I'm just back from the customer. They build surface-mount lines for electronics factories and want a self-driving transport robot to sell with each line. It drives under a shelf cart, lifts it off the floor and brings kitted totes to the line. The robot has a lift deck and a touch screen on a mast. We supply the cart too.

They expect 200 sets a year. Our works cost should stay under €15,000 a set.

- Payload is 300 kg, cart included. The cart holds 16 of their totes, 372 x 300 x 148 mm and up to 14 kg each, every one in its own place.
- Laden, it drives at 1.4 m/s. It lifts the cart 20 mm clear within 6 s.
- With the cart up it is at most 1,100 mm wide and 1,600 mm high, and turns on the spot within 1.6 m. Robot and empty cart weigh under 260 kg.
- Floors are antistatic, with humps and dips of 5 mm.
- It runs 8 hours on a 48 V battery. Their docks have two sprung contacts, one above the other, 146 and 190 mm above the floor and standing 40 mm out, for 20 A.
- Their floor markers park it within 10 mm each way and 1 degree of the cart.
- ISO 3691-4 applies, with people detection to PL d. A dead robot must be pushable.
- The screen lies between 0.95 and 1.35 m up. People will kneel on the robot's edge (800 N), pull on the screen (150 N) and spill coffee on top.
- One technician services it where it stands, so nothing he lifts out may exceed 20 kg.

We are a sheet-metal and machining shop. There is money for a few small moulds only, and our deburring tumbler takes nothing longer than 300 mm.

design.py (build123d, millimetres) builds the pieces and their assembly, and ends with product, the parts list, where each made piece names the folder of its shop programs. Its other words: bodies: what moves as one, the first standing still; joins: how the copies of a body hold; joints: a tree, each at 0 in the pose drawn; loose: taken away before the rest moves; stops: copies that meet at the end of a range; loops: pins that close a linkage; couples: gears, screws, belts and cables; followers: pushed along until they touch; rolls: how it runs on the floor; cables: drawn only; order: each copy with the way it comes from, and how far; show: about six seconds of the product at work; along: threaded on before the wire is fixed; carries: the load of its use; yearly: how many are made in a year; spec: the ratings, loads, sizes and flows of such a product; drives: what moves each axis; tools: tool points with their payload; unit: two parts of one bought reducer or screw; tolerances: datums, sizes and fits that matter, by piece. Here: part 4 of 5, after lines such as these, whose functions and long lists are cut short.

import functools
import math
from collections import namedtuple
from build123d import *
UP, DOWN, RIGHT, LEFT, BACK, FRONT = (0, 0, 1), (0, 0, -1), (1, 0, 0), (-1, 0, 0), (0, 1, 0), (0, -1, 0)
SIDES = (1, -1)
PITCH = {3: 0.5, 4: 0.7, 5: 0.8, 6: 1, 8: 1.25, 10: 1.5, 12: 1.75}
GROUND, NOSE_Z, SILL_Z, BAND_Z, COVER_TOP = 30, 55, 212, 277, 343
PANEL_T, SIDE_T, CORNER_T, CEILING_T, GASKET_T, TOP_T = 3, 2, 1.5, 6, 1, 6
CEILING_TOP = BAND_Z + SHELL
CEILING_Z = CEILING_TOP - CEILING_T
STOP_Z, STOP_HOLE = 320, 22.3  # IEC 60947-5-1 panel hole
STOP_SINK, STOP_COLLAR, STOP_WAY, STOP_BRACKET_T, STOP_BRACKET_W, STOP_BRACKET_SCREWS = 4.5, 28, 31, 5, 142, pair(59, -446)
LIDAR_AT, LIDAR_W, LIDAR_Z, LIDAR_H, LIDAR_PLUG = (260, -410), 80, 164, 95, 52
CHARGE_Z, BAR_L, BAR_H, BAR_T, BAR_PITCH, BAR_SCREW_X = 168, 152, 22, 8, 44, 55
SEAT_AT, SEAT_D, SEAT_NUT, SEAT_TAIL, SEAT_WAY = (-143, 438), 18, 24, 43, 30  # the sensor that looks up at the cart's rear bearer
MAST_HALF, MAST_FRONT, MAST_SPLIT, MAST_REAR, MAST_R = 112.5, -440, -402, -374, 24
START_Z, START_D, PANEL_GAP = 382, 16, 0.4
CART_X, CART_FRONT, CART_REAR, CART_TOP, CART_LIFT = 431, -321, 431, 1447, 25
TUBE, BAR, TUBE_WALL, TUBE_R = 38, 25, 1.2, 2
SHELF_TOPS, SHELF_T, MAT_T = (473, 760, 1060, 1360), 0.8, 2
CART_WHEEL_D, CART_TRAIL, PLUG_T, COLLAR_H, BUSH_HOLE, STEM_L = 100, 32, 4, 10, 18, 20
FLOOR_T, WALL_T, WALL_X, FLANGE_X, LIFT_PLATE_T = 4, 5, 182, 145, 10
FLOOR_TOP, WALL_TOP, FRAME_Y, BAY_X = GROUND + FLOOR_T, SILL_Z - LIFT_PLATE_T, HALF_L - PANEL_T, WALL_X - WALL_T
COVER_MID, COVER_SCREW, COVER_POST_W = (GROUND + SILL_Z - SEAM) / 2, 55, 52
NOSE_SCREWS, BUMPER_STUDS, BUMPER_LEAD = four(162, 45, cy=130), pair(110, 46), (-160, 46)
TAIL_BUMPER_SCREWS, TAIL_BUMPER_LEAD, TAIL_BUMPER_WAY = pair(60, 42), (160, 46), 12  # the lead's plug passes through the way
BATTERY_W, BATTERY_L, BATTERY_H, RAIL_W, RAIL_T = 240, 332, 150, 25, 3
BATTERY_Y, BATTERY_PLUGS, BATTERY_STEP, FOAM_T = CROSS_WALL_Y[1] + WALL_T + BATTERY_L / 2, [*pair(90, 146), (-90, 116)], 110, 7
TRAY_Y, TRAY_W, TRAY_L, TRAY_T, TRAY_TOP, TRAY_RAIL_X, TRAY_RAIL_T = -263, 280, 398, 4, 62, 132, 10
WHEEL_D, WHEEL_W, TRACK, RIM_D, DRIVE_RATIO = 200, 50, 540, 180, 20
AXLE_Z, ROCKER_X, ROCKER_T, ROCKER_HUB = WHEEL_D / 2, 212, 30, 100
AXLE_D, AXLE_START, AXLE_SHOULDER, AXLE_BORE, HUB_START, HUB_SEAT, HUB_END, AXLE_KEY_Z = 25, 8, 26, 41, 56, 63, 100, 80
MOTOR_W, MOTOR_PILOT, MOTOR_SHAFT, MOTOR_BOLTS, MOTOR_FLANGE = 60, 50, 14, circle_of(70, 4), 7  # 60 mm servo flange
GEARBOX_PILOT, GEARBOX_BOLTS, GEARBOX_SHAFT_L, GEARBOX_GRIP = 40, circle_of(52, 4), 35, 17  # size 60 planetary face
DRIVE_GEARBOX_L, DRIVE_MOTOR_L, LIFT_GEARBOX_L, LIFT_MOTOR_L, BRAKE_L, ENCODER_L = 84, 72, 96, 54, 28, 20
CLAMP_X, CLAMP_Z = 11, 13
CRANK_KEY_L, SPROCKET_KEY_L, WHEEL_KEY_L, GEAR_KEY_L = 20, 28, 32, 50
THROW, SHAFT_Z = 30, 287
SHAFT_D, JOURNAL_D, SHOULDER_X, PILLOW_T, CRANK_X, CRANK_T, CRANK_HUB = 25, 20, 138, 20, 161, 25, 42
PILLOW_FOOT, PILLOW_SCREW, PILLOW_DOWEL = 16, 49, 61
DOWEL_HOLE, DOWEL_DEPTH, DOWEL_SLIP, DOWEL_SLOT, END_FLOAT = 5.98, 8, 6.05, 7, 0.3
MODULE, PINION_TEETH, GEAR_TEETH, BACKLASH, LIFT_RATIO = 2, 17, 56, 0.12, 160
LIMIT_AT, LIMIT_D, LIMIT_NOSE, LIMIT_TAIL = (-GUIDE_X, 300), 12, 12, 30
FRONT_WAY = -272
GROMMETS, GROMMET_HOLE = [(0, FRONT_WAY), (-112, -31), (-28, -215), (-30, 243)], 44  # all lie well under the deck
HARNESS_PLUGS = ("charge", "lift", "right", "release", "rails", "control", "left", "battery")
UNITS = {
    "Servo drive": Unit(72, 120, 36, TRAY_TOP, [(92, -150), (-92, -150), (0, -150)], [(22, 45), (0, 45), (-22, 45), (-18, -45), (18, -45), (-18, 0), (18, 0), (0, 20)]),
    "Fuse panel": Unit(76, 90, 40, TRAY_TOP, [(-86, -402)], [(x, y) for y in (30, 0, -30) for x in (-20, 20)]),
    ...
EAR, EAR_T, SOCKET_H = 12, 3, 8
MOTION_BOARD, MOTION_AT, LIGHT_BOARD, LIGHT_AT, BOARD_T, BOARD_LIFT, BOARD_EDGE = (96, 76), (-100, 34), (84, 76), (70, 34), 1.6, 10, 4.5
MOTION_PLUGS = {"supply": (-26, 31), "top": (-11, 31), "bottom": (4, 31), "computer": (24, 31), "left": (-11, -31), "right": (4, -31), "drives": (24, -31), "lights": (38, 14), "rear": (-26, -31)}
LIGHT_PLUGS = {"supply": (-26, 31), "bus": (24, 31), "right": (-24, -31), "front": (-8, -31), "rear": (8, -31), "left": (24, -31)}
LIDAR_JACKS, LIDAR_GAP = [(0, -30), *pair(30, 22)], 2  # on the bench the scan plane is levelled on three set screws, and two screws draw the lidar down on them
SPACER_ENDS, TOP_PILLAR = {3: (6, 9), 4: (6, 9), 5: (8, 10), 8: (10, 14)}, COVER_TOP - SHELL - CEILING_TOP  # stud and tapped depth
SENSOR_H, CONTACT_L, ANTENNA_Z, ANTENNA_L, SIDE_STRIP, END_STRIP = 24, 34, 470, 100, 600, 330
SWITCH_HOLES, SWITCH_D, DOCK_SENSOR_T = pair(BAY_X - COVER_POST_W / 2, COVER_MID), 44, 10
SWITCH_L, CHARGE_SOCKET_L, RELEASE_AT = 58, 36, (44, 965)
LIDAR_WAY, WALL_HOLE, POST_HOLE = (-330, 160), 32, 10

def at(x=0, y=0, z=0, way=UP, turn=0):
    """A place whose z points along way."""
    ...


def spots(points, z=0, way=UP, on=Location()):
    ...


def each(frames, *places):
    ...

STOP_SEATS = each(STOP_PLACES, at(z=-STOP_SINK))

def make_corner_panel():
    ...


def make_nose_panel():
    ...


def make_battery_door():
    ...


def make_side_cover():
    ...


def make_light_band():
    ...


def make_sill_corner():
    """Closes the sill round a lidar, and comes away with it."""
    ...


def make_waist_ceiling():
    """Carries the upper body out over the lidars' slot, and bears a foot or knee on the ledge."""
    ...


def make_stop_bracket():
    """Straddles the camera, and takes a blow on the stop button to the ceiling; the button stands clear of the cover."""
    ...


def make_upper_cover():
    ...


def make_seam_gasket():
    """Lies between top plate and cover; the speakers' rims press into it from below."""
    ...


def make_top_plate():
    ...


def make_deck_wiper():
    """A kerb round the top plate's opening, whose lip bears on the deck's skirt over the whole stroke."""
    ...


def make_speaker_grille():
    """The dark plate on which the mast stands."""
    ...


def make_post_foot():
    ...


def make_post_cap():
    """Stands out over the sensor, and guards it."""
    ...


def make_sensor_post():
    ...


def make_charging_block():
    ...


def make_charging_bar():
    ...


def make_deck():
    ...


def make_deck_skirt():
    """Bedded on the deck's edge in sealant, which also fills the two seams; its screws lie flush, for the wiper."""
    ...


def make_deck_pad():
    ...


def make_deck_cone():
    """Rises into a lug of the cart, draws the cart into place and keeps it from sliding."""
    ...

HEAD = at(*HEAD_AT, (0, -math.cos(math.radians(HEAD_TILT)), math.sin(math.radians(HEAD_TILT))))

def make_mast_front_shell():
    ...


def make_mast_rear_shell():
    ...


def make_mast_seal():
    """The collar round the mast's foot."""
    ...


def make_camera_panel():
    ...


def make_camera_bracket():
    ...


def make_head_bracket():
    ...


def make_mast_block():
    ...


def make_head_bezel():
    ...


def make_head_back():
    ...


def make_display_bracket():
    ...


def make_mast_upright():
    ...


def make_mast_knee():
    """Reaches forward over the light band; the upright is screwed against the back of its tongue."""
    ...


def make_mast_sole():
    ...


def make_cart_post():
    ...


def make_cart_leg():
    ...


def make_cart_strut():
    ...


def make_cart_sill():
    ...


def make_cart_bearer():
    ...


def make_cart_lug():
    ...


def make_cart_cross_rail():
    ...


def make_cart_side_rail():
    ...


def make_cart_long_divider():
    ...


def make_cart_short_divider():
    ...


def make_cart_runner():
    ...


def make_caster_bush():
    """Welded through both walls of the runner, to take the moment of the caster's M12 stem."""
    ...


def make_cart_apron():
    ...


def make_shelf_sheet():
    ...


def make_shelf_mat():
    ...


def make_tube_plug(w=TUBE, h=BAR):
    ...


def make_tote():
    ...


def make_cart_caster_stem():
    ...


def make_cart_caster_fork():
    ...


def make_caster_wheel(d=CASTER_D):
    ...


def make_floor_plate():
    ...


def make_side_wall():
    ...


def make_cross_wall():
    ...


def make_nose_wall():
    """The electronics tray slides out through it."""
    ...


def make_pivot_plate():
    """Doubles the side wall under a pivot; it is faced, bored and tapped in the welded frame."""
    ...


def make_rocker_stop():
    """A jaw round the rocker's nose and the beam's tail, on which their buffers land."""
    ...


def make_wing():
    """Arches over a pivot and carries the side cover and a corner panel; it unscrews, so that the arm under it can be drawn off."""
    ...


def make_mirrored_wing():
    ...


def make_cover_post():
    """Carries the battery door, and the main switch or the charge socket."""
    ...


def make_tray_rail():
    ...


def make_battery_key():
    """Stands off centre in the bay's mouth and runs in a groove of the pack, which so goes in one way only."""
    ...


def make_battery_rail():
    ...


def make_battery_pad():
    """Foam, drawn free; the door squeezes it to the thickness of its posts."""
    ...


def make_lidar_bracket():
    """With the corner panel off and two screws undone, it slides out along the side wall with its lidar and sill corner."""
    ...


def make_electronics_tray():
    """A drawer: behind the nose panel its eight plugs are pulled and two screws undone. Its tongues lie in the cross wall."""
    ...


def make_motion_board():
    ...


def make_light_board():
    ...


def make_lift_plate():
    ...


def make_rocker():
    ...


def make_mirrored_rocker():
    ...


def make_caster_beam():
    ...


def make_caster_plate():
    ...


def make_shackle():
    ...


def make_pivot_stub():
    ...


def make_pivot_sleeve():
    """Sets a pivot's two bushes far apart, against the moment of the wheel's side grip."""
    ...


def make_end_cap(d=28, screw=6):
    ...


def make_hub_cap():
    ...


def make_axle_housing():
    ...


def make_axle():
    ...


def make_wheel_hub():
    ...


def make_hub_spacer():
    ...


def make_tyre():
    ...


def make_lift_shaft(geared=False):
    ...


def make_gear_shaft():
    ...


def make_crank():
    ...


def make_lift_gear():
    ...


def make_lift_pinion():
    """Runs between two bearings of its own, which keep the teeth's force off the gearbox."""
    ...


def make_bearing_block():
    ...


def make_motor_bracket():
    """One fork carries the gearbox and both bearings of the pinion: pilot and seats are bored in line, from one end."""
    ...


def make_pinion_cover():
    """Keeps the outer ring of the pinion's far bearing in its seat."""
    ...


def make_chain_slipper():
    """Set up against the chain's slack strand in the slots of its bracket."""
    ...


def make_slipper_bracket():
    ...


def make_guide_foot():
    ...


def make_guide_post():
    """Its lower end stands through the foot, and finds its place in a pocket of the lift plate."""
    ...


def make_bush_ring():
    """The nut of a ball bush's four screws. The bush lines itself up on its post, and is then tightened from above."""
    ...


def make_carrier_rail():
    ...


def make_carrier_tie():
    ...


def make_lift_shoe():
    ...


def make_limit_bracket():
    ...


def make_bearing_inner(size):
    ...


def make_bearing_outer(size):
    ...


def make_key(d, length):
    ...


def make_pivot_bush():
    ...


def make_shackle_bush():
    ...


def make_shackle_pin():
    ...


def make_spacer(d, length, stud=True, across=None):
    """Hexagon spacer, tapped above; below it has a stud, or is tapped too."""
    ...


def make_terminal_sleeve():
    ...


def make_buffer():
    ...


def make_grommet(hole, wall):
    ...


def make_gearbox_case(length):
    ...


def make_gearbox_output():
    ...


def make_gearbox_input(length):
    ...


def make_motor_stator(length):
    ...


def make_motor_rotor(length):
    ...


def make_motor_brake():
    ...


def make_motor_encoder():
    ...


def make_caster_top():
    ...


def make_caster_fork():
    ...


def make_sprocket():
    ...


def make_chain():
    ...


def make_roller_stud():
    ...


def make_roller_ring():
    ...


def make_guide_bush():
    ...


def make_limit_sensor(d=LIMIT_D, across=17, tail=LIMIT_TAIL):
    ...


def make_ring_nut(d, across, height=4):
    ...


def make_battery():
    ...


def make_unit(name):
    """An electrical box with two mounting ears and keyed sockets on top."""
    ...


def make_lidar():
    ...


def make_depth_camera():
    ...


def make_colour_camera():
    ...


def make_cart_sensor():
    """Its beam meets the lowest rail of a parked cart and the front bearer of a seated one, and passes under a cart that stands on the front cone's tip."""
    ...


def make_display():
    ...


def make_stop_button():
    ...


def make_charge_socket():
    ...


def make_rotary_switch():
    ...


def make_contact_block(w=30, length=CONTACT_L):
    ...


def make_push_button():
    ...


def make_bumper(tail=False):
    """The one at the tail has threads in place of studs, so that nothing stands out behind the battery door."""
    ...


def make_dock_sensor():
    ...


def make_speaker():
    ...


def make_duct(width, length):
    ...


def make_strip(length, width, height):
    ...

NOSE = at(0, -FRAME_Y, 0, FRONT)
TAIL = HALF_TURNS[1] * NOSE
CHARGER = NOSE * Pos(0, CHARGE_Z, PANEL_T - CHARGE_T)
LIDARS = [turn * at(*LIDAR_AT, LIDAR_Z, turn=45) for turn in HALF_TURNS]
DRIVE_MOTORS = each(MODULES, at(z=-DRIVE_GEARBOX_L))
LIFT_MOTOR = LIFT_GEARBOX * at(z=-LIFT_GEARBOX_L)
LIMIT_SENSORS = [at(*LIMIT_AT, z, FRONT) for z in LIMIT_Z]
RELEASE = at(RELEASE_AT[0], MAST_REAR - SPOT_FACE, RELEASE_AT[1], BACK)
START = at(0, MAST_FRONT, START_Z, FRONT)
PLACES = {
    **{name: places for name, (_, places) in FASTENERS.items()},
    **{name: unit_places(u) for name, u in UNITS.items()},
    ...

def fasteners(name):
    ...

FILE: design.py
if __name__ == "__main__":
    assembly = Compound(children=[
        *each(PLACES["Floor plate"], make_floor_plate()),  # Floor plate
        *each(PLACES["Side wall"], make_side_wall()),  # Side wall
        *each(PLACES["Cross wall"], make_cross_wall()),  # Cross wall
        *each(PLACES["Nose wall"], make_nose_wall()),  # Nose wall
        *each(PLACES["Pivot plate"], make_pivot_plate()),  # Pivot plate
        *each(PLACES["Rocker stop"], make_rocker_stop()),  # Rocker stop
        *each(PLACES["Wing"], make_wing()),  # Wing
        *each(PLACES["Mirrored wing"], make_mirrored_wing()),  # Mirrored wing
        *each(PLACES["Caster plate"], make_caster_plate()),  # Caster plate
        *each(PLACES["Cover post"], make_cover_post()),  # Cover post
        *each(PLACES["Tray rail"], make_tray_rail()),  # Tray rail
        *each(PLACES["Battery key"], make_battery_key()),  # Battery key
        *each(PLACES["Battery rail"], make_battery_rail()),  # Battery rail
        *each(PLACES["Battery"], make_battery()),  # Battery
        *each(PLACES["Battery pad"], make_battery_pad()),  # Battery pad
        *each(PLACES["Caster top"], make_caster_top()),  # Caster top
        *each(PLACES["Caster fork"], make_caster_fork()),  # Caster fork
        *each(PLACES["Caster wheel"], make_caster_wheel()),  # Caster wheel
        *each(PLACES["Pivot stub"], make_pivot_stub()),  # Pivot stub
        *each(PLACES["Pivot sleeve"], make_pivot_sleeve()),  # Pivot sleeve
        *each(PLACES["Pivot bush"], make_pivot_bush()),  # Pivot bush
        *each(PLACES["End cap"], make_end_cap()),  # End cap
        *each(PLACES["Rocker"], make_rocker()),  # Rocker
        *each(PLACES["Mirrored rocker"], make_mirrored_rocker()),  # Mirrored rocker
        *each(PLACES["Caster beam"], make_caster_beam()),  # Caster beam
        *each(PLACES["Shackle"], make_shackle()),  # Shackle
        *each(PLACES["Shackle bush"], make_shackle_bush()),  # Shackle bush
        *each(PLACES["Shackle pin"], make_shackle_pin()),  # Shackle pin
        *each(PLACES["Drive gearbox case"], make_gearbox_case(DRIVE_GEARBOX_L)),  # Drive gearbox case
        *each(PLACES["Drive gearbox output"], make_gearbox_output()),  # Drive gearbox output
        *each(PLACES["Drive gearbox input"], make_gearbox_input(DRIVE_GEARBOX_L)),  # Drive gearbox input
        *each(PLACES["Drive motor stator"], make_motor_stator(DRIVE_MOTOR_L)),  # Drive motor stator
        *each(PLACES["Drive motor rotor"], make_motor_rotor(DRIVE_MOTOR_L)),  # Drive motor rotor
        *each(PLACES["Drive brake"], make_motor_brake()),  # Drive brake
        *each(PLACES["Drive encoder"], make_motor_encoder()),  # Drive encoder
        *each(PLACES["Axle housing"], make_axle_housing()),  # Axle housing
        *each(PLACES["Axle bearing inner"], make_bearing_inner(6205)),  # Axle bearing inner
        *each(PLACES["Axle bearing outer"], make_bearing_outer(6205)),  # Axle bearing outer
        *each(PLACES["Axle"], make_axle()),  # Axle
        *each(PLACES["Hub spacer"], make_hub_spacer()),  # Hub spacer
        *each(PLACES["Wheel hub"], make_wheel_hub()),  # Wheel hub
        *each(PLACES["Tyre"], make_tyre()),  # Tyre
        *each(PLACES["Hub cap"], make_hub_cap()),  # Hub cap
        *each(PLACES["Wheel key"], make_key(AXLE_D, WHEEL_KEY_L)),  # Wheel key
        *each(PLACES["Buffer"], make_buffer()),  # Buffer
        *each(PLACES["Electronics tray"], make_electronics_tray()),  # Electronics tray
        *each(PLACES["Wall grommet"], make_grommet(WALL_HOLE, WALL_T)),  # Wall grommet
        *each(PLACES["Post grommet"], make_grommet(POST_HOLE, TOP_T)),  # Post grommet
        *each(PLACES["Lidar bracket"], make_lidar_bracket()),  # Lidar bracket
        *each(PLACES["Lidar"], make_lidar()),  # Lidar
        *each(PLACES["Sill spacer"], make_spacer(4, SILL_Z - LIDAR_Z + LIDAR_GAP)),  # Sill spacer
        *each(PLACES["Sill corner"], make_sill_corner()),  # Sill corner
        *each(PLACES["Bumper"], make_bumper()),  # Bumper
        *each(PLACES["Tail bumper"], make_bumper(tail=True)),  # Tail bumper
        *each(PLACES["Main switch"], make_rotary_switch()),  # Main switch
        *each(PLACES["Main switch body"], make_contact_block(SWITCH_D, SWITCH_L)),  # Main switch body
        *each(PLACES["Charge socket"], make_charge_socket()),  # Charge socket
        *each(PLACES["Charge socket nut"], make_ring_nut(22, 27)),  # Charge socket nut
        *each(PLACES["Brake release button"], make_push_button()),  # Brake release button
        *each(PLACES["Brake release button nut"], make_ring_nut(START_D, 19)),  # Brake release button nut
        *each(PLACES["Dock sensor"], make_dock_sensor()),  # Dock sensor
        *each(PLACES["Lift plate"], make_lift_plate()),  # Lift plate
        *each(PLACES["Plate grommet"], make_grommet(GROMMET_HOLE, LIFT_PLATE_T)),  # Plate grommet
        *each(PLACES["Bearing block"], make_bearing_block()),  # Bearing block
        *each(PLACES["Lift bearing inner"], make_bearing_inner(6204)),  # Lift bearing inner
        *each(PLACES["Lift bearing outer"], make_bearing_outer(6204)),  # Lift bearing outer
        *each(PLACES["Gear shaft"], make_gear_shaft()),  # Gear shaft
        *each(PLACES["Lift shaft"], make_lift_shaft()),  # Lift shaft
        *each(PLACES["Crank"], make_crank()),  # Crank
        *each(PLACES["Crank key"], make_key(JOURNAL_D, CRANK_KEY_L)),  # Crank key
        *each(PLACES["Roller stud"], make_roller_stud()),  # Roller stud
        *each(PLACES["Roller ring"], make_roller_ring()),  # Roller ring
        *each(PLACES["Sprocket"], make_sprocket()),  # Sprocket
        *each(PLACES["Shaft key"], make_key(SHAFT_D, SPROCKET_KEY_L)),  # Shaft key
        *each(PLACES["Gear key"], make_key(SHAFT_D, GEAR_KEY_L)),  # Gear key
        *each(PLACES["Chain"], make_chain()),  # Chain
        *each(PLACES["Chain slipper"], make_chain_slipper()),  # Chain slipper
        *each(PLACES["Slipper bracket"], make_slipper_bracket()),  # Slipper bracket
        *each(PLACES["Lift gear"], make_lift_gear()),  # Lift gear
        *each(PLACES["Lift pinion"], make_lift_pinion()),  # Lift pinion
        *each(PLACES["Pinion bearing inner"], make_bearing_inner(6905)),  # Pinion bearing inner
        *each(PLACES["Pinion bearing outer"], make_bearing_outer(6905)),  # Pinion bearing outer
        *each(PLACES["Motor bracket"], make_motor_bracket()),  # Motor bracket
        *each(PLACES["Pinion cover"], make_pinion_cover()),  # Pinion cover
        *each(PLACES["Lift gearbox case"], make_gearbox_case(LIFT_GEARBOX_L)),  # Lift gearbox case
        *each(PLACES["Lift gearbox output"], make_gearbox_output()),  # Lift gearbox output
        *each(PLACES["Lift gearbox input"], make_gearbox_input(LIFT_GEARBOX_L)),  # Lift gearbox input
        *each(PLACES["Lift motor stator"], make_motor_stator(LIFT_MOTOR_L)),  # Lift motor stator
        *each(PLACES["Lift motor rotor"], make_motor_rotor(LIFT_MOTOR_L)),  # Lift motor rotor
        *each(PLACES["Lift brake"], make_motor_brake()),  # Lift brake
        *each(PLACES["Lift encoder"], make_motor_encoder()),  # Lift encoder
        *each(PLACES["Guide foot"], make_guide_foot()),  # Guide foot
        *each(PLACES["Guide post"], make_guide_post()),  # Guide post
        *each(PLACES["Guide bush"], make_guide_bush()),  # Guide bush
        *each(PLACES["Bush ring"], make_bush_ring()),  # Bush ring
        *each(PLACES["Carrier rail"], make_carrier_rail()),  # Carrier rail
        *each(PLACES["Carrier tie"], make_carrier_tie()),  # Carrier tie
        *each(PLACES["Lift shoe"], make_lift_shoe()),  # Lift shoe
        *each(PLACES["Limit bracket"], make_limit_bracket()),  # Limit bracket
        *each(PLACES["Limit sensor"], make_limit_sensor()),  # Limit sensor
        *each(PLACES["Limit sensor nut"], make_ring_nut(LIMIT_D, 17)),  # Limit sensor nut
        *each(PLACES["Board spacer"], make_spacer(3, BOARD_LIFT)),  # Board spacer
        *each(PLACES["Motion board"], make_motion_board()),  # Motion board
        *each(PLACES["Light board"], make_light_board()),  # Light board
        *each(PLACES["Side LED strip"], make_strip(SIDE_STRIP, 8, 6)),  # Side LED strip
        *each(PLACES["End LED strip"], make_strip(END_STRIP, 8, 6)),  # End LED strip
        *each(PLACES["Waist pillar"], make_spacer(8, CEILING_Z - SILL_Z)),  # Waist pillar
        *each(PLACES["Top pillar"], make_spacer(5, TOP_PILLAR, stud=False, across=10)),  # Top pillar
        *each(PLACES["Depth camera"], make_depth_camera()),  # Depth camera
        *each(PLACES["Colour camera"], make_colour_camera()),  # Colour camera
        *each(PLACES["Speaker"], make_speaker()),  # Speaker
        *each(PLACES["Stop bracket"], make_stop_bracket()),  # Stop bracket
        *each(PLACES["Emergency stop button"], make_stop_button()),  # Emergency stop button
        *each(PLACES["Stop contact block"], make_contact_block()),  # Stop contact block
        *each(PLACES["Cart sensor"], make_cart_sensor()),  # Cart sensor
        *each(PLACES["Seat sensor"], make_limit_sensor(SEAT_D, SEAT_NUT, SEAT_TAIL)),  # Seat sensor
        *each(PLACES["Seat sensor nut"], make_ring_nut(SEAT_D, SEAT_NUT)),  # Seat sensor nut
        *each(PLACES["Start button"], make_push_button()),  # Start button
        *each(PLACES["Start button nut"], make_ring_nut(START_D, 19)),  # Start button nut
        *each(PLACES["Antenna"], make_strip(20, ANTENNA_L, 4)),  # Antenna
        *each(PLACES["Mast duct"], make_duct(60, 250)),  # Mast duct
        *each(PLACES["Plate duct"], make_duct(80, 150)),  # Plate duct
        *each(PLACES["Display"], make_display()),  # Display
        *each(PLACES["Servo drive"], make_unit("Servo drive")),  # Servo drive
        *each(PLACES["Fuse panel"], make_unit("Fuse panel")),  # Fuse panel
        *each(PLACES["Converter 24 V"], make_unit("Converter 24 V")),  # Converter 24 V
        *each(PLACES["Converter 12 V"], make_unit("Converter 12 V")),  # Converter 12 V
        *each(PLACES["Contactor"], make_unit("Contactor")),  # Contactor
        *each(PLACES["Precharge resistor"], make_unit("Precharge resistor")),  # Precharge resistor
        *each(PLACES["Precharge relay"], make_unit("Precharge relay")),  # Precharge relay
        *each(PLACES["Release relay"], make_unit("Release relay")),  # Release relay
        *each(PLACES["Release battery"], make_unit("Release battery")),  # Release battery
        *each(PLACES["Harness connector"], make_unit("Harness connector")),  # Harness connector
        *each(PLACES["Computer"], make_unit("Computer")),  # Computer
        *each(PLACES["Safety controller"], make_unit("Safety controller")),  # Safety controller
        *each(PLACES["Modem"], make_unit("Modem")),  # Modem
        *each(PLACES["Corner panel"], make_corner_panel()),  # Corner panel
        *each(PLACES["Nose panel"], make_nose_panel()),  # Nose panel
        *each(PLACES["Battery door"], make_battery_door()),  # Battery door
        *each(PLACES["Side cover"], make_side_cover()),  # Side cover
        *each(PLACES["Light band"], make_light_band()),  # Light band
        *each(PLACES["Waist ceiling"], make_waist_ceiling()),  # Waist ceiling
        *each(PLACES["Upper cover"], make_upper_cover()),  # Upper cover
        *each(PLACES["Seam gasket"], make_seam_gasket()),  # Seam gasket
        *each(PLACES["Top plate"], make_top_plate()),  # Top plate
        *each(PLACES["Speaker grille"], make_speaker_grille()),  # Speaker grille
        *each(PLACES["Sensor post"], make_sensor_post()),  # Sensor post
        *each(PLACES["Post foot"], make_post_foot()),  # Post foot
        *each(PLACES["Post cap"], make_post_cap()),  # Post cap
        *each(PLACES["Deck wiper"], make_deck_wiper()),  # Deck wiper
        *each(PLACES["Mast seal"], make_mast_seal()),  # Mast seal
        *each(PLACES["Charging block"], make_charging_block()),  # Charging block
        *each(PLACES["Charging bar"], make_charging_bar()),  # Charging bar
        *each(PLACES["Terminal sleeve"], make_terminal_sleeve()),  # Terminal sleeve
        *each(PLACES["Deck"], make_deck()),  # Deck
        *each(PLACES["Deck skirt"], make_deck_skirt()),  # Deck skirt
        *each(PLACES["Deck pad"], make_deck_pad()),  # Deck pad
        *each(PLACES["Deck cone"], make_deck_cone()),  # Deck cone
        *each(PLACES["Mast sole"], make_mast_sole()),  # Mast sole
        *each(PLACES["Mast knee"], make_mast_knee()),  # Mast knee
        *each(PLACES["Mast upright"], make_mast_upright()),  # Mast upright
        *each(PLACES["Mast front shell"], make_mast_front_shell()),  # Mast front shell
        *each(PLACES["Mast rear shell"], make_mast_rear_shell()),  # Mast rear shell
        *each(PLACES["Mast block"], make_mast_block()),  # Mast block
        *each(PLACES["Camera bracket"], make_camera_bracket()),  # Camera bracket
        *each(PLACES["Head bracket"], make_head_bracket()),  # Head bracket
        *each(PLACES["Camera panel"], make_camera_panel()),  # Camera panel
        *each(PLACES["Head bezel"], make_head_bezel()),  # Head bezel
        *each(PLACES["Head back"], make_head_back()),  # Head back
        *each(PLACES["Display bracket"], make_display_bracket()),  # Display bracket
        *each(PLACES["Cart post"], make_cart_post()),  # Cart post
        *each(PLACES["Cart leg"], make_cart_leg()),  # Cart leg
        *each(PLACES["Cart strut"], make_cart_strut()),  # Cart strut
        *each(PLACES["Cart sill"], make_cart_sill()),  # Cart sill
        *each(PLACES["Cart runner"], make_cart_runner()),  # Cart runner
        *each(PLACES["Cart bearer"], make_cart_bearer()),  # Cart bearer
        *each(PLACES["Cart lug"], make_cart_lug()),  # Cart lug
        *each(PLACES["Cart cross rail"], make_cart_cross_rail()),  # Cart cross rail
        *each(PLACES["Cart side rail"], make_cart_side_rail()),  # Cart side rail
        *each(PLACES["Cart long divider"], make_cart_long_divider()),  # Cart long divider
        *each(PLACES["Cart short divider"], make_cart_short_divider()),  # Cart short divider
        *each(PLACES["Cart apron"], make_cart_apron()),  # Cart apron
        *each(PLACES["Shelf sheet"], make_shelf_sheet()),  # Shelf sheet
        *each(PLACES["Shelf mat"], make_shelf_mat()),  # Shelf mat
        *each(PLACES["Tube plug"], make_tube_plug()),  # Tube plug
        *each(PLACES["Strut plug"], make_tube_plug(BAR, BAR)),  # Strut plug
        *each(PLACES["Post plug"], make_tube_plug(TUBE, TUBE)),  # Post plug
        *each(PLACES["Caster bush"], make_caster_bush()),  # Caster bush
        *each(PLACES["Cart caster stem"], make_cart_caster_stem()),  # Cart caster stem
        *each(PLACES["Cart caster fork"], make_cart_caster_fork()),  # Cart caster fork
        *each(PLACES["Cart caster wheel"], make_caster_wheel(CART_WHEEL_D)),  # Cart caster wheel
        *each(PLACES["Tote"], make_tote()),  # Tote
        *fasteners("Caster screw with thread lock"),  # Caster screw with thread lock
        *fasteners("Arm screw"),  # Arm screw
        *fasteners("Stub screw"),  # Stub screw
        *fasteners("Sleeve screw"),  # Sleeve screw
        *fasteners("End cap screw"),  # End cap screw
        *fasteners("Drive gearbox screw"),  # Drive gearbox screw
        *fasteners("Drive motor screw"),  # Drive motor screw
        *fasteners("Clamp screw"),  # Clamp screw
        *fasteners("Housing screw"),  # Housing screw
        *fasteners("Hub screw"),  # Hub screw
        *fasteners("Wing screw"),  # Wing screw
        *fasteners("Drawer screw"),  # Drawer screw
        *fasteners("Tray screw with thread lock"),  # Tray screw with thread lock
        *fasteners("Lidar screw"),  # Lidar screw
        *fasteners("Levelling screw"),  # Levelling screw
        *fasteners("Lidar bracket screw with thread lock"),  # Lidar bracket screw with thread lock
        *fasteners("Sill corner screw"),  # Sill corner screw
        *fasteners("Corner nut"),  # Corner nut
        *fasteners("Corner screw"),  # Corner screw
        *fasteners("Nose screw with thread lock"),  # Nose screw with thread lock
        *fasteners("Bumper nut"),  # Bumper nut
        *fasteners("Tail bumper screw with thread lock"),  # Tail bumper screw with thread lock
        *fasteners("Charging stud"),  # Charging stud
        *fasteners("Charging nut"),  # Charging nut
        *fasteners("Terminal screw"),  # Terminal screw
        *fasteners("Dock sensor screw"),  # Dock sensor screw
        *fasteners("Lift plate screw"),  # Lift plate screw
        *fasteners("Pillow screw"),  # Pillow screw
        *fasteners("Pillow dowel"),  # Pillow dowel
        *fasteners("Crank set screw"),  # Crank set screw
        *fasteners("Sprocket set screw"),  # Sprocket set screw
        *fasteners("Gear set screw"),  # Gear set screw
        *fasteners("Lift gearbox screw"),  # Lift gearbox screw
        *fasteners("Pinion cover screw with thread lock"),  # Pinion cover screw with thread lock
        *fasteners("Lift motor screw"),  # Lift motor screw
        *fasteners("Slipper screw"),  # Slipper screw
        *fasteners("Slipper bracket screw"),  # Slipper bracket screw
        *fasteners("Guide foot screw"),  # Guide foot screw
        *fasteners("Bush screw"),  # Bush screw
        *fasteners("Tie screw"),  # Tie screw
        *fasteners("Shoe screw"),  # Shoe screw
        *fasteners("Deck screw"),  # Deck screw
        *fasteners("Cone screw"),  # Cone screw
        *fasteners("Skirt screw with thread lock"),  # Skirt screw with thread lock
        *fasteners("Limit bracket screw with thread lock"),  # Limit bracket screw with thread lock
        *fasteners("Controller screw with thread lock"),  # Controller screw with thread lock
        *fasteners("Board screw"),  # Board screw
        *fasteners("Knee screw"),  # Knee screw
        *fasteners("Sole screw"),  # Sole screw
        *fasteners("Upright screw"),  # Upright screw
        *fasteners("Sill screw"),  # Sill screw
        *fasteners("Ceiling screw"),  # Ceiling screw
        *fasteners("Base camera screw"),  # Base camera screw
        *fasteners("Speaker screw"),  # Speaker screw
        *fasteners("Pillar screw with thread lock"),  # Pillar screw with thread lock
        *fasteners("Stop bracket screw with thread lock"),  # Stop bracket screw with thread lock
        *fasteners("Top screw"),  # Top screw
        *fasteners("Post screw"),  # Post screw
        *fasteners("Sensor screw"),  # Sensor screw
        *fasteners("Block insert"),  # Block insert
        *fasteners("Block screw"),  # Block screw
        *fasteners("Mast camera screw"),  # Mast camera screw
        *fasteners("Mast screw"),  # Mast screw
        *fasteners("Camera bracket screw with thread lock"),  # Camera bracket screw with thread lock
        *fasteners("Head bracket screw with thread lock"),  # Head bracket screw with thread lock
        *fasteners("Head mount screw"),  # Head mount screw
        *fasteners("Bezel insert"),  # Bezel insert
        *fasteners("Display screw"),  # Display screw
        *fasteners("Head screw"),  # Head screw
        *fasteners("Cover screw with thread lock"),  # Cover screw with thread lock
    ])


# ---------------------------------------------------------------- product

STEEL, STAINLESS, SHEET_ALU, BAR_ALU, C45 = "mild steel S235", "stainless steel 304", "aluminium 5052-H32", "aluminium 6061-T6", "steel C45"
WHITE_PAINT, WHITE_PLASTIC, FRAME_PAINT = "#eceef2 paint", "#eceef2 plastic", "#2b2d31 paint"
DRIVE_MOTOR = "servo motor 48 V 400 W 3000 rpm, 60 flange, with brake 2 N m and encoder 2500 lines"
LIFT_MOTOR_NAME = "servo motor 48 V 200 W 3000 rpm, 60 flange, with brake 1.3 N m and encoder 2500 lines"
DRIVE_GEARBOX = f"planetary gearbox size 60, two stages, {DRIVE_RATIO}:1, sealed"
LIFT_GEARBOX_NAME = f"planetary gearbox size 60, three stages, {LIFT_RATIO}:1, sealed"
CASTER, CART_CASTER = "swivel caster 75 mm, polyurethane, 150 kg, plate", "swivel caster 100 mm with brake pedal, 100 kg, M12 stem"
STOP_BUTTON, MAIN_SWITCH = "emergency stop button 22 mm, three break contacts 24 V", "battery main switch 22 mm, four poles, 60 V 63 A"
START_BUTTON, LIMIT_SENSOR = "lit push button 16 mm 24 V, with nut", "inductive safety sensor M12 24 V, PL d, two OSSD outputs, 4 mm range, with nuts"
RELEASE_BUTTON = "flush push button 16 mm 24 V, spring return, two make contacts, with nut"
SEAT_SENSOR_NAME = "photoelectric sensor M18 24 V, background suppression 30 to 100 mm, short metal case with cable, with nuts and sealing ring"
CHARGE_SOCKET_NAME = "keyed panel socket 22 mm, 60 V 20 A, two finger-safe poles and a pilot contact, with cap and nut"


def made(material, finish, *names, **more):
    return {name: {"folder": name.lower().replace(" ", "_"), "material": material, "finish": finish, **more} for name in names}


def bought(name, grams, finish, *threads, **more):
    return {"bought": name, "grams": grams, "finish": finish, **({"threads": sum(threads, [])} if threads else {}), **more}


def threads(places, d, depth, male=False, pitch=None):
    return [{"male": male, "d": d, "pitch": pitch or PITCH[d], "from": point(place), "to": point(place, 0, 0, -depth)} for place in places]


def point(place, x=0, y=0, z=0):
    return [round(v, 3) for v in (place * Pos(x, y, z)).position]


def axis(place):
    return [round(v, 5) for v in place.z_axis.direction]


def spacer(d, length, grams, stud=True):
    stud_l, depth = SPACER_ENDS[d]
    below = threads([at()], d, stud_l, True) if stud else threads([at(way=DOWN)], d, depth)
    return bought(f"hexagon spacer M{d} x {length}, {'male' if stud else 'female'} and female", grams, "zinc steel", below, threads([at(z=length)], d, depth))


def gearmotor(prefix, gearbox, length, motor, case_grams, stator_grams):
    return {
        f"{prefix} gearbox case": bought(gearbox, case_grams, "blackened steel", threads(spots(GEARBOX_BOLTS) + spots(MOTOR_BOLTS, -length, DOWN), 5, 12)),
        f"{prefix} gearbox output": bought(gearbox, 220, "steel", threads([at(z=GEARBOX_SHAFT_L)], 5, 12.5)),
        f"{prefix} gearbox input": bought(gearbox, 110, "steel", threads([at(CLAMP_X, -1, CLAMP_Z - length, BACK)], 4, 11)),
        f"{prefix} motor stator": bought(motor, stator_grams, "black paint"),
        f"{prefix} motor rotor": bought(motor, 0.45 * stator_grams, "steel"),
        f"{prefix} brake": bought(motor, 420, "steel"),
        f"{prefix} encoder": bought(motor, 90, "black plastic"),
    }


def dowel_hole(x, z):
    return {"at": [x, SILL_Z - SHAFT_Z + PILLOW_FOOT / 2, z], "d": DOWEL_SLIP, "position": 0.05}


def all_of(*names):
    """Every copy of these pieces; a copy's own name stands for itself."""
    return [copy for name in names for copy in ([f"{name}-{k + 1}" for k in range(len(PLACES[name]))] if name in PLACES else [name])]


def share(k, count, *names):
    """The copies of these pieces that belong to the k-th of count like groups."""
    return [copy for name in names for n in [len(PLACES[name]) // count] for copy in all_of(name)[k * n:(k + 1) * n]]


def place_of(copy):
    name, _, number = copy.rpartition("-")
    return PLACES[name][int(number) - 1]


def joined(how, names, *to, z=(0,)):
    """Joins each copy, at these points of its z axis, to the nearest copy of the other pieces."""
    return [[copy, min(all_of(*to), key=lambda other: math.dist(point(place_of(copy), z=end), point(place_of(other)))), how] for copy in all_of(*names) for end in z]


def put(way, travel, *names):
    """One step for each name."""
    return [{"put": all_of(*name) if isinstance(name, list) else all_of(name), "from": list(way), "travel": travel} for name in names]


def fit(*names, travel=30, sense=1):
    """Steps that bring each copy in along its own axis."""
    steps = []
    for name in names:
        ways = {}
        for copy in all_of(*name) if isinstance(name, list) else all_of(name):
            ways.setdefault(tuple(sense * v + 0 for v in axis(place_of(copy))), []).append(copy)
        steps += [{"put": copies, "from": list(way), "travel": travel} for way, copies in ways.items()]
    return steps


def aside(name, first, steps, way, travel):
    """A group that is built on the bench and then brought in."""
    return [{"group": name, "steps": [{"put": all_of(first)}, *steps]}, {"put": ["@" + name], "from": list(way), "travel": travel}]


def bearings(prefix, way, travel, *numbers):
    return [step for n in numbers for step in put(way, travel, [f"{prefix} bearing inner-{n}", f"{prefix} bearing outer-{n}"])]


def hinge(name, on, place, **more):
    return {"name": name, "type": "hinge", "on": on, "moves": name, "at": point(place), "axis": axis(place), **more}


HANDS, SHAFT_NAMES = ("left", "right"), ("front cranks", "rear cranks")  # the robot's own left lies at +x
ARMS, ARM_COPIES = [f"{hand} {arm}" for hand in HANDS for arm in ("rocker", "beam")], ("Rocker-1", "Caster beam-1", "Mirrored rocker-1", "Caster beam-2")
GEARBOX_PARTS, MOTOR_PARTS = ("gearbox case", "gearbox output", "gearbox input"), ("motor stator", "motor rotor", "brake", "encoder")


def arm_steps(k, *more):
    """A rocker or beam gets its bushes and its caster on the bench, and slides onto its stub."""
    own, out = functools.partial(share, k, 4), (SIDES[k // 2], 0, 0)
    steps = [
        *aside(f"{ARMS[k]} sleeve", f"Pivot sleeve-{k + 1}", fit(own("Pivot bush")), out, 50), *fit(own("Sleeve screw")), *put(DOWN, 100, own("Caster plate")), *fit(own("Arm screw"), travel=45),
        *put(DOWN, 100, own("Caster top", "Caster fork", "Caster wheel")), *fit(own("Caster screw with thread lock"), own("Buffer")), *more,
    ]
    return [*aside(ARMS[k], ARM_COPIES[k], steps, out, 330), *fit(f"Hub cap-{k + 3}", f"Hub screw-{k + 3}")]


def drive_steps(k):
    n, out, inward = k + 1, (SIDES[k], 0, 0), (-SIDES[k], 0, 0)
    own = functools.partial(share, k, 2)
    axle = [*bearings("Axle", out, 80, 2 * k + 1, 2 * k + 2), *put(out, 80, f"Axle housing-{n}", f"Hub spacer-{n}"), *fit(f"Wheel key-{n}")]
    module = [
        *put(inward, 50, [f"Drive {part}-{n}" for part in GEARBOX_PARTS]), *fit(own("Drive gearbox screw"), travel=45),
        *put(inward, 50, [f"Drive {part}-{n}" for part in MOTOR_PARTS]), *fit(own("Drive motor screw"), travel=135), *fit(f"Clamp screw-{n}"),
        *aside(f"{HANDS[k]} axle", f"Axle-{n}", axle, out, 50), *fit(own("Housing screw")),
    ]
    return [
        *arm_steps(2 * k, *module), *arm_steps(2 * k + 1), *aside(f"{HANDS[k]} shackle", f"Shackle-{n}", fit(own("Shackle bush")), out, 90), *fit(own("Shackle pin"), travel=45),
        *aside(f"{HANDS[k]} wheel", f"Wheel hub-{n}", [{"put": [f"Tyre-{n}"], "in_place": "poured"}], out, 90), *fit(f"Hub cap-{n}", f"Hub screw-{n}"),
    ]


def lidar_steps(k):
    own = functools.partial(share, k, 2)
    steps = fit(own("Levelling screw"), own("Lidar"), own("Lidar screw"), own("Sill spacer"), own("Sill corner"), own("Sill corner screw"), travel=70)
    return aside(f"lidar {k + 1}", f"Lidar bracket-{k + 1}", steps, (FRONT, BACK)[k], 150)


def shaft_steps(k):
    steps = [*fit("Gear key"), *put(RIGHT, 160, "Lift gear"), *fit("Gear set screw")] if k == 0 else []
    steps += [*fit(f"Shaft key-{k + 1}"), *put(RIGHT, 100, f"Sprocket-{k + 1}"), *fit(f"Sprocket set screw-{k + 1}")]
    for n, way in ((2 * k + 1, RIGHT), (2 * k + 2, LEFT)):
        steps += [*bearings("Lift", way, 60, n), *put(way, 60, f"Bearing block-{n}"), *fit(f"Crank key-{n}"), *put(way, 40, f"Crank-{n}", [f"Roller stud-{n}", f"Roller ring-{n}"]), *fit(f"Crank set screw-{n}")]
    return aside(SHAFT_NAMES[k], ("Gear shaft", "Lift shaft")[k], steps, ((0, -1, 0.3), UP)[k], 150)


def cart_steps():
    steps = [*put(LEFT, 40, "Cart bearer", "Cart sill-2"), *put(UP, 40, "Cart lug", "Cart post"), *put(DOWN, 40, "Cart leg", "Cart runner")]
    for k, way in enumerate((RIGHT, LEFT)):
        steps += put(way, 60, share(k, 2, "Cart strut"), f"Cart apron-{k + 1}")
    for k in range(len(SHELF_TOPS)):
        steps += put(UP, CART_TOP - SHELF_TOPS[k] + 50, f"Shelf sheet-{k + 1}", share(k, 5, "Cart cross rail"), share(k, 4, "Cart side rail"), f"Cart long divider-{k + 1}", share(k, 4, "Cart short divider"))
    steps += [*put(UP, 60, share(4, 5, "Cart cross rail")), *put(DOWN, 40, "Caster bush"), *fit("Tube plug", "Post plug"), *put(UP, 40, "Shelf mat")]
    steps += [{"put": share(k, 2, "Strut plug"), "path": [[0, 0, 20], [-s * 60, 0, 0], [0, 0, -200]]} for k, s in enumerate(SIDES)]
    return steps + put(DOWN, 40, *[share(k, 4, "Cart caster stem", "Cart caster fork", "Cart caster wheel") for k in range(4)])


# The frame is coated, and the cart passivated, between welding and fitting out; each cable is laid before the cover over it. Neither is a step here
ORDER = [
    {"put": ["Floor plate-1"]}, *put(UP, 200, "Cross wall", "Nose wall", "Battery rail", "Battery key", "Tray rail", "Cover post"), *put(RIGHT, 80, "Side wall-1"), *put(LEFT, 80, "Side wall-2"),
    *fit("Pivot plate"), *put(RIGHT, 30, "Rocker stop-1"), *put(LEFT, 30, "Rocker stop-2"),

    *fit("Wall grommet", "Main switch"), *fit("Charge socket", travel=40),
    *[{"put": all_of(name), "path": [[0, -40, 0], [-s * 80, 0, 0], [0, 0, 150]]} for s, name in zip(SIDES, ("Main switch body", "Charge socket nut"))],
    *fit("Pivot stub", "Stub screw"), *drive_steps(0), *drive_steps(1), *put(UP, 200, "Wing", "Mirrored wing"), *fit("Wing screw"),
    *lidar_steps(0), *lidar_steps(1), *fit("Lidar bracket screw with thread lock", travel=150),
    *[step for k, way in enumerate([(1, 1, 0), (-1, 1, 0), (-1, -1, 0), (1, -1, 0)]) for step in aside(f"corner {k + 1}", f"Corner panel-{k + 1}", fit(share(k, 4, "Corner nut"), travel=10), way, 200)],
    *fit("Corner screw", travel=70), *fit("Bumper", "Bumper nut"),
    *aside("power tray", "Electronics tray", fit(*[name for name, u in UNITS.items() if u.z == TRAY_TOP], "Tray screw with thread lock"), FRONT, 450), *fit("Drawer screw"),
    *aside("nose", "Nose panel", [
        *put(FRONT, 30, "Charging stud"),
        *aside("charger", "Charging block", [*fit("Terminal sleeve", "Charging bar", "Terminal screw"), *fit("Dock sensor", sense=-1), *fit("Dock sensor screw")], BACK, 40), *fit("Charging nut")], FRONT, 50),
    *fit("Nose screw with thread lock"), *fit("Lift plate", "Lift plate screw", "Plate grommet", travel=70), *put(UP, 40, "Plate duct"),
    *fit("Slipper bracket", "Slipper bracket screw"), *put(UP, 40, "Chain slipper"), *fit("Slipper screw"),
    *aside("lift gearmotor", "Motor bracket", [
        *put(LEFT, 60, [f"Lift {part}" for part in GEARBOX_PARTS]), {"put": all_of("Lift gearbox screw"), "path": [[26, 0, 0], [0, 0, 80]]},
        *aside("pinion", "Lift pinion", [*bearings("Pinion", LEFT, 20, 1), *bearings("Pinion", RIGHT, 20, 2)], RIGHT, 70), *fit("Pinion cover", "Pinion cover screw with thread lock")], UP, 150),
    *fit(all_of("Pillow dowel")[8:], all_of("Pillow screw")[8:], travel=130), *shaft_steps(0), *shaft_steps(1),
    *fit(all_of("Pillow dowel")[:8], all_of("Pillow screw")[:8], travel=130), {"put": ["Chain-1"], "in_place": "opened"},
    *put(LEFT, 50, [f"Lift {part}" for part in MOTOR_PARTS]), *fit("Lift motor screw", "Clamp screw-3", travel=120),
    *[step for n in range(1, 5) for step in aside(f"guide {n}", f"Guide foot-{n}", fit(f"Guide post-{n}"), UP, 60)], *fit("Guide foot screw"),
    *aside("limit sensors", "Limit bracket", fit("Limit sensor", "Limit sensor nut"), UP, 140), *fit("Limit bracket screw with thread lock"),
    *fit("Computer", "Safety controller", "Modem", "Controller screw with thread lock", "Board spacer", "Motion board", "Light board", "Board screw", "Side LED strip", "End LED strip", "Waist pillar"),
    *put(UP, 160, "Light band"), *fit("Sill screw"),
    *aside("ceiling", "Waist ceiling", fit(["Depth camera-1", "Depth camera-2", "Colour camera-1", "Colour camera-2"], "Base camera screw", "Speaker", "Speaker screw",
                                           "Stop bracket", "Stop bracket screw with thread lock", "Top pillar", "Pillar screw with thread lock"), UP, 100),
    *fit("Ceiling screw"), *[step for k, hand in enumerate(HANDS) for step in aside(f"{hand} knee", f"Mast sole-{k + 1}", [*put(UP, 20, f"Mast knee-{k + 1}"), *fit(share(k, 2, "Knee screw"))], UP, 140)],
    *fit("Sole screw"),
    *[step for n in range(1, 5) for step in aside(f"bush {n}", f"Guide bush-{n}", put(DOWN, 40, f"Bush ring-{n}"), UP, 60)],
    *aside("carrier", "Carrier tie-1", [*put(UP, 40, "Carrier rail"), *put(DOWN, 40, "Carrier tie-2", "Lift shoe"), *fit("Tie screw", "Shoe screw")], UP, 100),
    *fit("Bush screw", "End cap", "End cap screw"),
    *put(UP, 200, "Upper cover"), *fit("Emergency stop button"),
    *[{"put": [copy], "path": [[-15 * v for v in axis(place_of(copy))], [0, run, 0], [0, 0, 100]]} for copy, run in zip(all_of("Stop contact block"), (126, -42))],
    *put(UP, 130, "Seam gasket"),
    *aside("top", "Top plate", fit("Post grommet", "Post foot", "Sensor post", "Post screw", "Cart sensor", "Post cap", "Sensor screw", "Seat sensor", "Seat sensor nut", travel=60), UP, 130),
    *fit("Top screw", "Speaker grille"), *put(UP, 130, "Mast upright"), *fit("Upright screw"),
    *aside("mast cameras", "Camera bracket", fit("Colour camera-3", all_of("Mast camera screw")[2:], "Depth camera-3", all_of("Mast camera screw")[:2]), FRONT, 40),
    *put(UP, 100, "Head bracket"), *fit("Camera bracket screw with thread lock", "Head bracket screw with thread lock"),
    *aside("mast front", "Mast front shell", [*fit("Mast block", "Block insert", "Start button", "Start button nut", "Antenna", "Mast duct"), *put(BACK, 70, "Camera panel")], FRONT, 80),
    *fit("Block screw", travel=70),
    *aside("mast rear", "Mast rear shell", fit("Brake release button", "Brake release button nut"), BACK, 50), *fit("Mast screw"), {"put": ["Mast seal-1"], "in_place": "wound"},
    *fit("Head back", "Head mount screw", travel=50),
    *aside("screen", "Head bezel", [*fit("Bezel insert"), *fit("Display", "Display bracket", sense=-1), *fit("Display screw")], axis(HEAD), 40), *fit("Head screw", travel=40),
    *aside("deck", "Deck", [*put(BACK, 400, "Deck skirt-1"), *put(FRONT, 400, "Deck skirt-2"), *fit("Skirt screw with thread lock", "Deck pad", "Deck cone", "Cone screw")], UP, 130), *fit("Deck screw"),
    {"put": ["Deck wiper-1"], "in_place": "wound"},
    *put(BACK, 320, "Battery"), *aside("door", "Battery door", [*fit("Tail bumper", "Tail bumper screw with thread lock"), *put(FRONT, 20, "Battery pad")], BACK, 40),
    *put(RIGHT, 40, "Side cover-1"), *put(LEFT, 40, "Side cover-2"), *fit("Cover screw with thread lock"),
    {"group": "cart", "steps": [{"put": ["Cart sill-1"]}, *cart_steps()]}, {"put": ["@cart"], "path": [[0, 0, 30], [0, 1000, 0]]},
    {"put": all_of("Tote")[:4], "path": [[0, 0, 40], [0, 800, 0]]}, *put(UP, 160, "Tote-5"),
]

LANE_Y, AFT_Y, REAR_WAY, TAIL_WAY, OVER, TOP_LANE, UNDER_CHAIN, OVER_BATTERY, UNDER_SKIRT = 74, 226, 229, 374, 302, 247, 216, 192, CEILING_TOP + 4


def lead(d, finish, *corners, end="frame"):
    """A cable through corners, each rounded to four diameters; its last bend and its plug ride on the body end."""
    points = [Vector(*corner) for corner in corners]
    ways = [(b - a).normalized() for a, b in zip(points, points[1:])]
    through = [(points[0], ways[0])]
    for p, a, b in zip(points[1:], ways, ways[1:]):
        back = 4 * d * math.tan(math.radians(a.get_angle(b)) / 2)
        through += [(p - a * back, a), (p + b * back, b)] * (back > 0.3)
    through.append((points[-1], ways[-1]))
    return {"d": d, "finish": finish, "through": [[end if k >= len(through) - 3 else "frame", [round(v, 2) for v in p], [round(v, 4) for v in way]] for k, (p, way) in enumerate(through)]}


def socket(name, number, z, copy=0):
    """From a socket of a box straight up to z."""
    u = UNITS[name]
    x, y, top = point(PLACES[name][copy], *u.sockets[number], u.h + SOCKET_H)
    return [(x, y, top), (x, y, z)]


def tray_side(plug, z):
    """Where the tray's own leads, which stay low, end on the harness connector."""
    return socket("Harness connector", HARNESS_PLUGS.index(plug), z)


def frame_side(plug, z):
    """The plug of the leads from the frame, which hang under the lift plate, clear of the tray's way out."""
    return socket("Harness connector", len(HARNESS_PLUGS) + HARNESS_PLUGS.index(plug), z)


def header(centre, plug, z=268):
    """From a plug on a board straight up to z."""
    x, y = centre[0] + plug[0], centre[1] + plug[1]
    return [(x, y, SILL_Z + BOARD_LIFT + BOARD_T), (x, y, z)]


def link(d, finish, start, *between, to, end="frame"):
    return lead(d, finish, *start, *between, *to[::-1], end=end)


def lane(start, x, z):
    """Down between the two boards, from where the leads run forward under the lift motor."""
    return [*start, (x, LANE_Y, start[-1][2]), (x, LANE_Y, z)]


def sunk(start, x, y, z=180):
    """Along the lowest lane and down through a grommet into the frame."""
    return [*lane(start, x, 230), (x, y, 230), (x, y, z)]


def risen(start, x, z=805):
    """Along the top lane, between the knees and up the mast to z."""
    return [*lane(start, x, TOP_LANE), (x, -340, TOP_LANE), (x, MAST_SPLIT - 2, 300), (x, MAST_SPLIT - 2, z)]


def aft(start, x, z=258, y=AFT_Y):
    """Down behind the controllers, to pass under the rear shaft."""
    return [*start, (x, y, start[-1][2]), (x, y, z)]


def from_tail(side, x, y):
    """From the back of the switch or the socket at the tail, forward beside the battery and over its front end."""
    return [(side * x, y, COVER_MID), (side * x, 340, COVER_MID), (side * x, 260, OVER_BATTERY), (side * (x - 40), 170, OVER_BATTERY)]


def to_tail_stop(side):
    """Through the ceiling's notch, under the deck's skirt and up to one side of the tail's contact block."""
    return [(side * 26, TAIL_WAY, 248), (side * 26, TAIL_WAY, UNDER_SKIRT), (side * 36, 426, UNDER_SKIRT), (side * 36, 426, STOP_Z), (side * 15, 442, STOP_Z)]


def from_release(x, y, z):
    """From the release plug up through a grommet."""
    return [*frame_side("release", OVER_BATTERY), (x, y, OVER_BATTERY), (x, y, z)]


def slack_loop(plug, z):
    """From a plug on a drive motor back and up, with slack for the rocker."""
    return [plug, (plug[0], 90, AXLE_Z), (plug[0], 90, z)]


def motor_plugs(motor, length):
    return [point(motor, MOTOR_W / 2 + 10, 0, z) for z in (12 - length, -length - BRAKE_L / 2, -length - BRAKE_L - ENCODER_L / 2)]


POWER, SUPPLY, DATA, SAFE = "#d8641c plastic", "#b82820 plastic", "black rubber", "#e8c414 plastic"
drive, fuse, contactor, relay, release = (functools.partial(socket, name) for name in ("Servo drive", "Fuse panel", "Contactor", "Precharge relay", "Release relay"))
computer, safety = (functools.partial(socket, name, z=OVER) for name in ("Computer", "Safety controller"))
motion = {name: header(MOTION_AT, plug) for name, plug in MOTION_PLUGS.items()}
light = {name: header(LIGHT_AT, plug) for name, plug in LIGHT_PLUGS.items()}
SWITCH_Y, SOCKET_Y = FRAME_Y - WALL_T - SWITCH_L, FRAME_Y - CHARGE_SOCKET_L
BATTERY_LEADS = [[(x, BATTERY_Y + y, z) for z in (FLOOR_TOP + RAIL_T + BATTERY_STEP + SOCKET_H, OVER_BATTERY)] for x, y in BATTERY_PLUGS]
WHEEL_PLUGS = [motor_plugs(motor, DRIVE_MOTOR_L) for motor in DRIVE_MOTORS]
MOTOR_LEADS = ((6, POWER), (4, SUPPLY), (5, DATA))  # power, brake, encoder

# Rails:
#   48 V, 25 A rated and 60 A peak: battery, main switch at the tail, fuse panel, contactors 3 and 2 in series, three servo drives.
#     Silicone leads of 6 mm2, twin up to the fuse panel; beyond it the contactors switch the plus lead, and each drive has its own return.
#     Contactor 3 closes first. The relay then charges the drives through 22 ohm across contactor 2, with 2.5 A at most, and half a second later contactor 2 closes.
#   48 V charge, 20 A: charging bars, contactor 1, poles 3 and 4 of the main switch, the battery's fused charge port. It doesn't touch the fuse panel, so with the switch off
#     the dock feeds nothing. The safety controller closes contactor 1 only while the computer asks and the dock sensor reads the dock's coded magnet.
#     The socket at the tail goes straight to the charge port: a hand charger wakes and fills a flat pack, and its pilot contact keeps the drives off.
#   24 V, 8 A, from its converter: safety controller, motion board, light board, release battery; through the safety controller the lidars, coils and brakes.
#   12 V, 8 A, from its converter: modem and computer, which feeds display, speakers and the 5 V USB cameras.
# Each motor has a power, a brake and an encoder lead to its own drive; the drive switches the brake. CAN joins computer, motion board, light board, drives and battery.
#   The bus is closed with 120 ohm at both ends: on the light board and in the battery.
#   On the boards CAN leads end in JST PH plugs and all leads that carry 24 V in JST XH plugs, so that neither fits the other's socket.
# The wheels' brake leads pass the release relay. Its coil is fed from the release battery through the third contact of each stop button and the button on the mast's back, in series.
#   Only while that button is held, and no stop button is pressed, it stops the drives and opens both brakes from the release battery, so that a dead robot can be pushed.
# The safety controller reads both stop buttons, both bumpers, release relay, charge pilot, start button, dock sensor, both limit sensors, the lidars' field outputs and the drives' encoder outputs.
#   By speed, direction and the deck's height it picks the lidars' fields, and holds the robot to 0.1 m/s while they are drawn in for cart or dock; the computer asks by Ethernet.
#   It takes the bare robot's fields only while both outputs of the lower limit sensor are on and those of the upper one off; in any other state it takes the cart's.
#   A field brakes the robot to rest at 1.5 m/s2, or at 1 when it backs, and removes torque. A stop button or a bumper also drops contactors 2 and 3, and the brakes close.
# The cart sensors, the seat sensor and the safety controller's copies of the limit signals, go to the motion board; the LED strips to the light board, the lidars' Ethernet to the computer. There is no fan.
CABLES = [
    # power
    lead(8, POWER, *BATTERY_LEADS[0], (160, 370, OVER_BATTERY), (160, 370, COVER_MID), (160, SWITCH_Y, COVER_MID)),
    link(8, POWER, from_tail(1, 139, SWITCH_Y), to=frame_side("battery", OVER_BATTERY)),
    link(8, POWER, tray_side("battery", 150), to=fuse(5, 150)),
    link(8, POWER, fuse(3, 161), to=contactor(1, 161, 2)),
    link(8, POWER, contactor(0, 161, 2), to=contactor(1, 161, 1)),
    *[link(6, POWER, contactor(0, 154, 1), to=drive(3, 154, k)) for k in range(3)],
    *[link(6, DATA, drive(3, 140, k), to=fuse(1, 140)) for k in range(3)],
    link(3, POWER, contactor(1, 146, 1), to=relay(0, 146)),
    link(3, POWER, relay(1, 122), to=socket("Precharge resistor", 0, 122)),
    link(3, POWER, socket("Precharge resistor", 1, 142), to=contactor(0, 142, 1)),
    *[link(5, POWER, contactor(n, 150), to=tray_side("charge", 150)) for n in (0, 1)],
    link(6, POWER, from_tail(1, 149, SWITCH_Y), to=frame_side("charge", OVER_BATTERY)),
    link(6, POWER, [(149, SWITCH_Y, COVER_MID + 14), (149, 382, COVER_MID + 14), (149, 382, OVER_BATTERY)], to=BATTERY_LEADS[2]),
    link(6, POWER, [(-151, SOCKET_Y, COVER_MID + 4), (-151, 400, COVER_MID + 4), (-151, 400, OVER_BATTERY)], to=BATTERY_LEADS[2]),
    *[link(5, finish, frame_side("charge", CHARGE_Z + z), (-10, -395, CHARGE_Z + z), to=[point(CHARGER, -BAR_SCREW_X, z, depth) for depth in (-3, -66)])
      for finish, z in ((POWER, BAR_PITCH / 2), (DATA, -BAR_PITCH / 2))],
    link(5, POWER, fuse(2, 132), to=socket("Converter 24 V", 0, 132)),
    link(5, POWER, fuse(0, 132), to=socket("Converter 12 V", 0, 132)),
    *[link(4, SUPPLY, socket(name, 1, 146), to=tray_side("rails", 146)) for name in ("Converter 24 V", "Converter 12 V")],
    link(3, SUPPLY, socket("Converter 24 V", 1, 146), to=socket("Release battery", 0, 146)),
    *[link(3, SUPPLY, socket("Release battery", 1, 146), to=end) for end in (tray_side("release", 146), release(0, 146))],
    link(3, SUPPLY, tray_side("release", 150), to=release(2, 150)),
    link(3, SUPPLY, from_release(-8, FRONT_WAY - 12, TOP_LANE), (-8, -360, TOP_LANE), (-8, -360, STOP_Z - 2), to=[point(STOP_SEATS[0], -8, 0, -STOP_BRACKET_T - CONTACT_L)]),
    lead(3, SUPPLY, *from_release(-24, 252, 256), *to_tail_stop(-1)),
    link(3, SUPPLY, from_release(1, FRONT_WAY - 13, TOP_LANE), (1, -340, TOP_LANE), *[(1, MAST_SPLIT - 2, z) for z in (300, RELEASE_AT[1])], to=[point(RELEASE, z=z) for z in (-22, -35)]),
    link(4, SUPPLY, sunk(safety(0), -22, -222), to=frame_side("rails", 180)),
    link(3, SUPPLY, sunk(motion["supply"], -40, -215, 176), to=frame_side("rails", 176)),
    link(3, SUPPLY, sunk(light["supply"], -17, -212, 184), to=frame_side("rails", 184)),
    link(4, SUPPLY, sunk(computer(1), -31, -224), to=frame_side("rails", 180)),
    link(3, SUPPLY, sunk(socket("Modem", 3, 262) + [(-14, AFT_Y, 262), (-14, AFT_Y, 308)], -24, -216, 176), to=frame_side("rails", 176)),
    # motors
    *[link(d, finish, drive(n, 158, k), to=release(1, 158) if n == 1 and plug in HANDS else tray_side(plug, 158)) for k, plug in enumerate((*HANDS, "lift")) for n, (d, finish) in enumerate(MOTOR_LEADS)],
    *[link(*MOTOR_LEADS[1], release(0, 158), to=tray_side(hand, 158)) for hand in HANDS],
    *[link(*MOTOR_LEADS[n], frame_side(hand, 176), to=slack_loop(WHEEL_PLUGS[k][n], 176), end=f"{hand} rocker") for k, hand in enumerate(HANDS) for n in range(3)],
    *[link(min(d, 5), finish, frame_side("lift", 176), (-103 - 9 * n, -26, 176), (-103 - 9 * n, -26, 228), (plug[0], -26, SHAFT_Z), to=[plug])
      for n, (plug, (d, finish)) in enumerate(zip(motor_plugs(LIFT_MOTOR, LIFT_MOTOR_L), MOTOR_LEADS))],
    # CAN
    link(3, DATA, computer(0), to=[motion["computer"][0], (*motion["computer"][0][:2], OVER)]),
    link(3, DATA, motion["lights"], to=light["bus"]),
    link(3, DATA, motion["drives"], (-36, -10, 268), (-36, -10, 230), (-36, -208, 230), (-36, -208, 184), to=frame_side("control", 184)),
    link(3, DATA, tray_side("control", 146), to=drive(6, 146)),
    link(3, DATA, drive(5, 122), to=drive(6, 122, 2)),
    link(3, DATA, drive(5, 122, 2), to=drive(6, 122, 1)),
    link(3, DATA, drive(5, 146, 1), to=tray_side("battery", 146)),
    link(3, DATA, frame_side("battery", OVER_BATTERY), (-70, 150, OVER_BATTERY), to=BATTERY_LEADS[1]),
    # stop circuit: torque off and encoder outputs of the drives, coils and mirror contacts, and the safety controller's inputs
    *[link(3, SAFE, tray_side("control", 150), to=drive(n, 150, k)) for k in range(3) for n in (4, 7)],
    *[link(3, SAFE, tray_side("control", 142), to=coil) for coil in (*[contactor(2, 142, k) for k in range(3)], relay(2, 142), release(2, 142))],
    *[link(5, SAFE, sunk(safety(n), x, FRONT_WAY - 3, 176), to=frame_side("control", 176)) for n, x in ((1, -2), (2, 4))],
    link(3, SAFE, sunk(safety(3), -8, FRONT_WAY - 7, CHARGE_Z + 4), to=[point(CHARGER, -40, 4, z) for z in (-DOCK_SENSOR_T, -50)]),
    link(4, DATA, safety(4), to=computer(15)),
    link(3, SAFE, aft(safety(11), -20, OVER_BATTERY, REAR_WAY), to=from_tail(-1, 151, SOCKET_Y)[:3]),
    link(3, SAFE, sunk(safety(5), -11, FRONT_WAY - 1, 184), (BUMPER_LEAD[0], -452, 184), (BUMPER_LEAD[0], -452, BUMPER_LEAD[1]), to=[point(NOSE, *BUMPER_LEAD)]),
    # the tail bumper shares the charge pilot's plug
    link(3, SAFE, aft(safety(11), -38, OVER_BATTERY, REAR_WAY), (-160, 290, OVER_BATTERY), (-160, 380, TAIL_BUMPER_LEAD[1]), to=[point(TAIL, *TAIL_BUMPER_LEAD, PANEL_T)]),
    link(4, SAFE, lane(safety(6), 0, TOP_LANE), (0, -360, TOP_LANE), (0, -360, STOP_Z - 2), to=[point(STOP_SEATS[0], z=-STOP_BRACKET_T - CONTACT_L)]),
    lead(4, SAFE, *aft(safety(9), 60), *to_tail_stop(1)),
    link(3, SAFE, risen(safety(7), 5, START_Z), to=[point(START, 5, 0, -22)]),
    *[link(3, SAFE, safety(n), *[(LIMIT_AT[0], y, z) for y, z in way], to=[point(place, z=LIMIT_TAIL + z) for z in (0, 8)])
      for n, place, way in ((12, LIMIT_SENSORS[0], [(200, OVER)]), (13, LIMIT_SENSORS[1], [(222, OVER), (222, 256), (248, 256)]))],
    # lidars
    *[link(4, finish, sunk(start, 11 + 2.5 * s, FRONT_WAY + 3), *[(x, LIDAR_WAY[0] + 4 * s, z) for x, z in ((135, 180), (160, LIDAR_WAY[1]), (212 + 8 * s, LIDAR_WAY[1]))],
           to=[point(LIDARS[0], 11 * s, y, 14) for y in (LIDAR_PLUG, LIDAR_PLUG + 16)]) for s, start, finish in ((1, safety(10), SAFE), (-1, computer(8), DATA))],
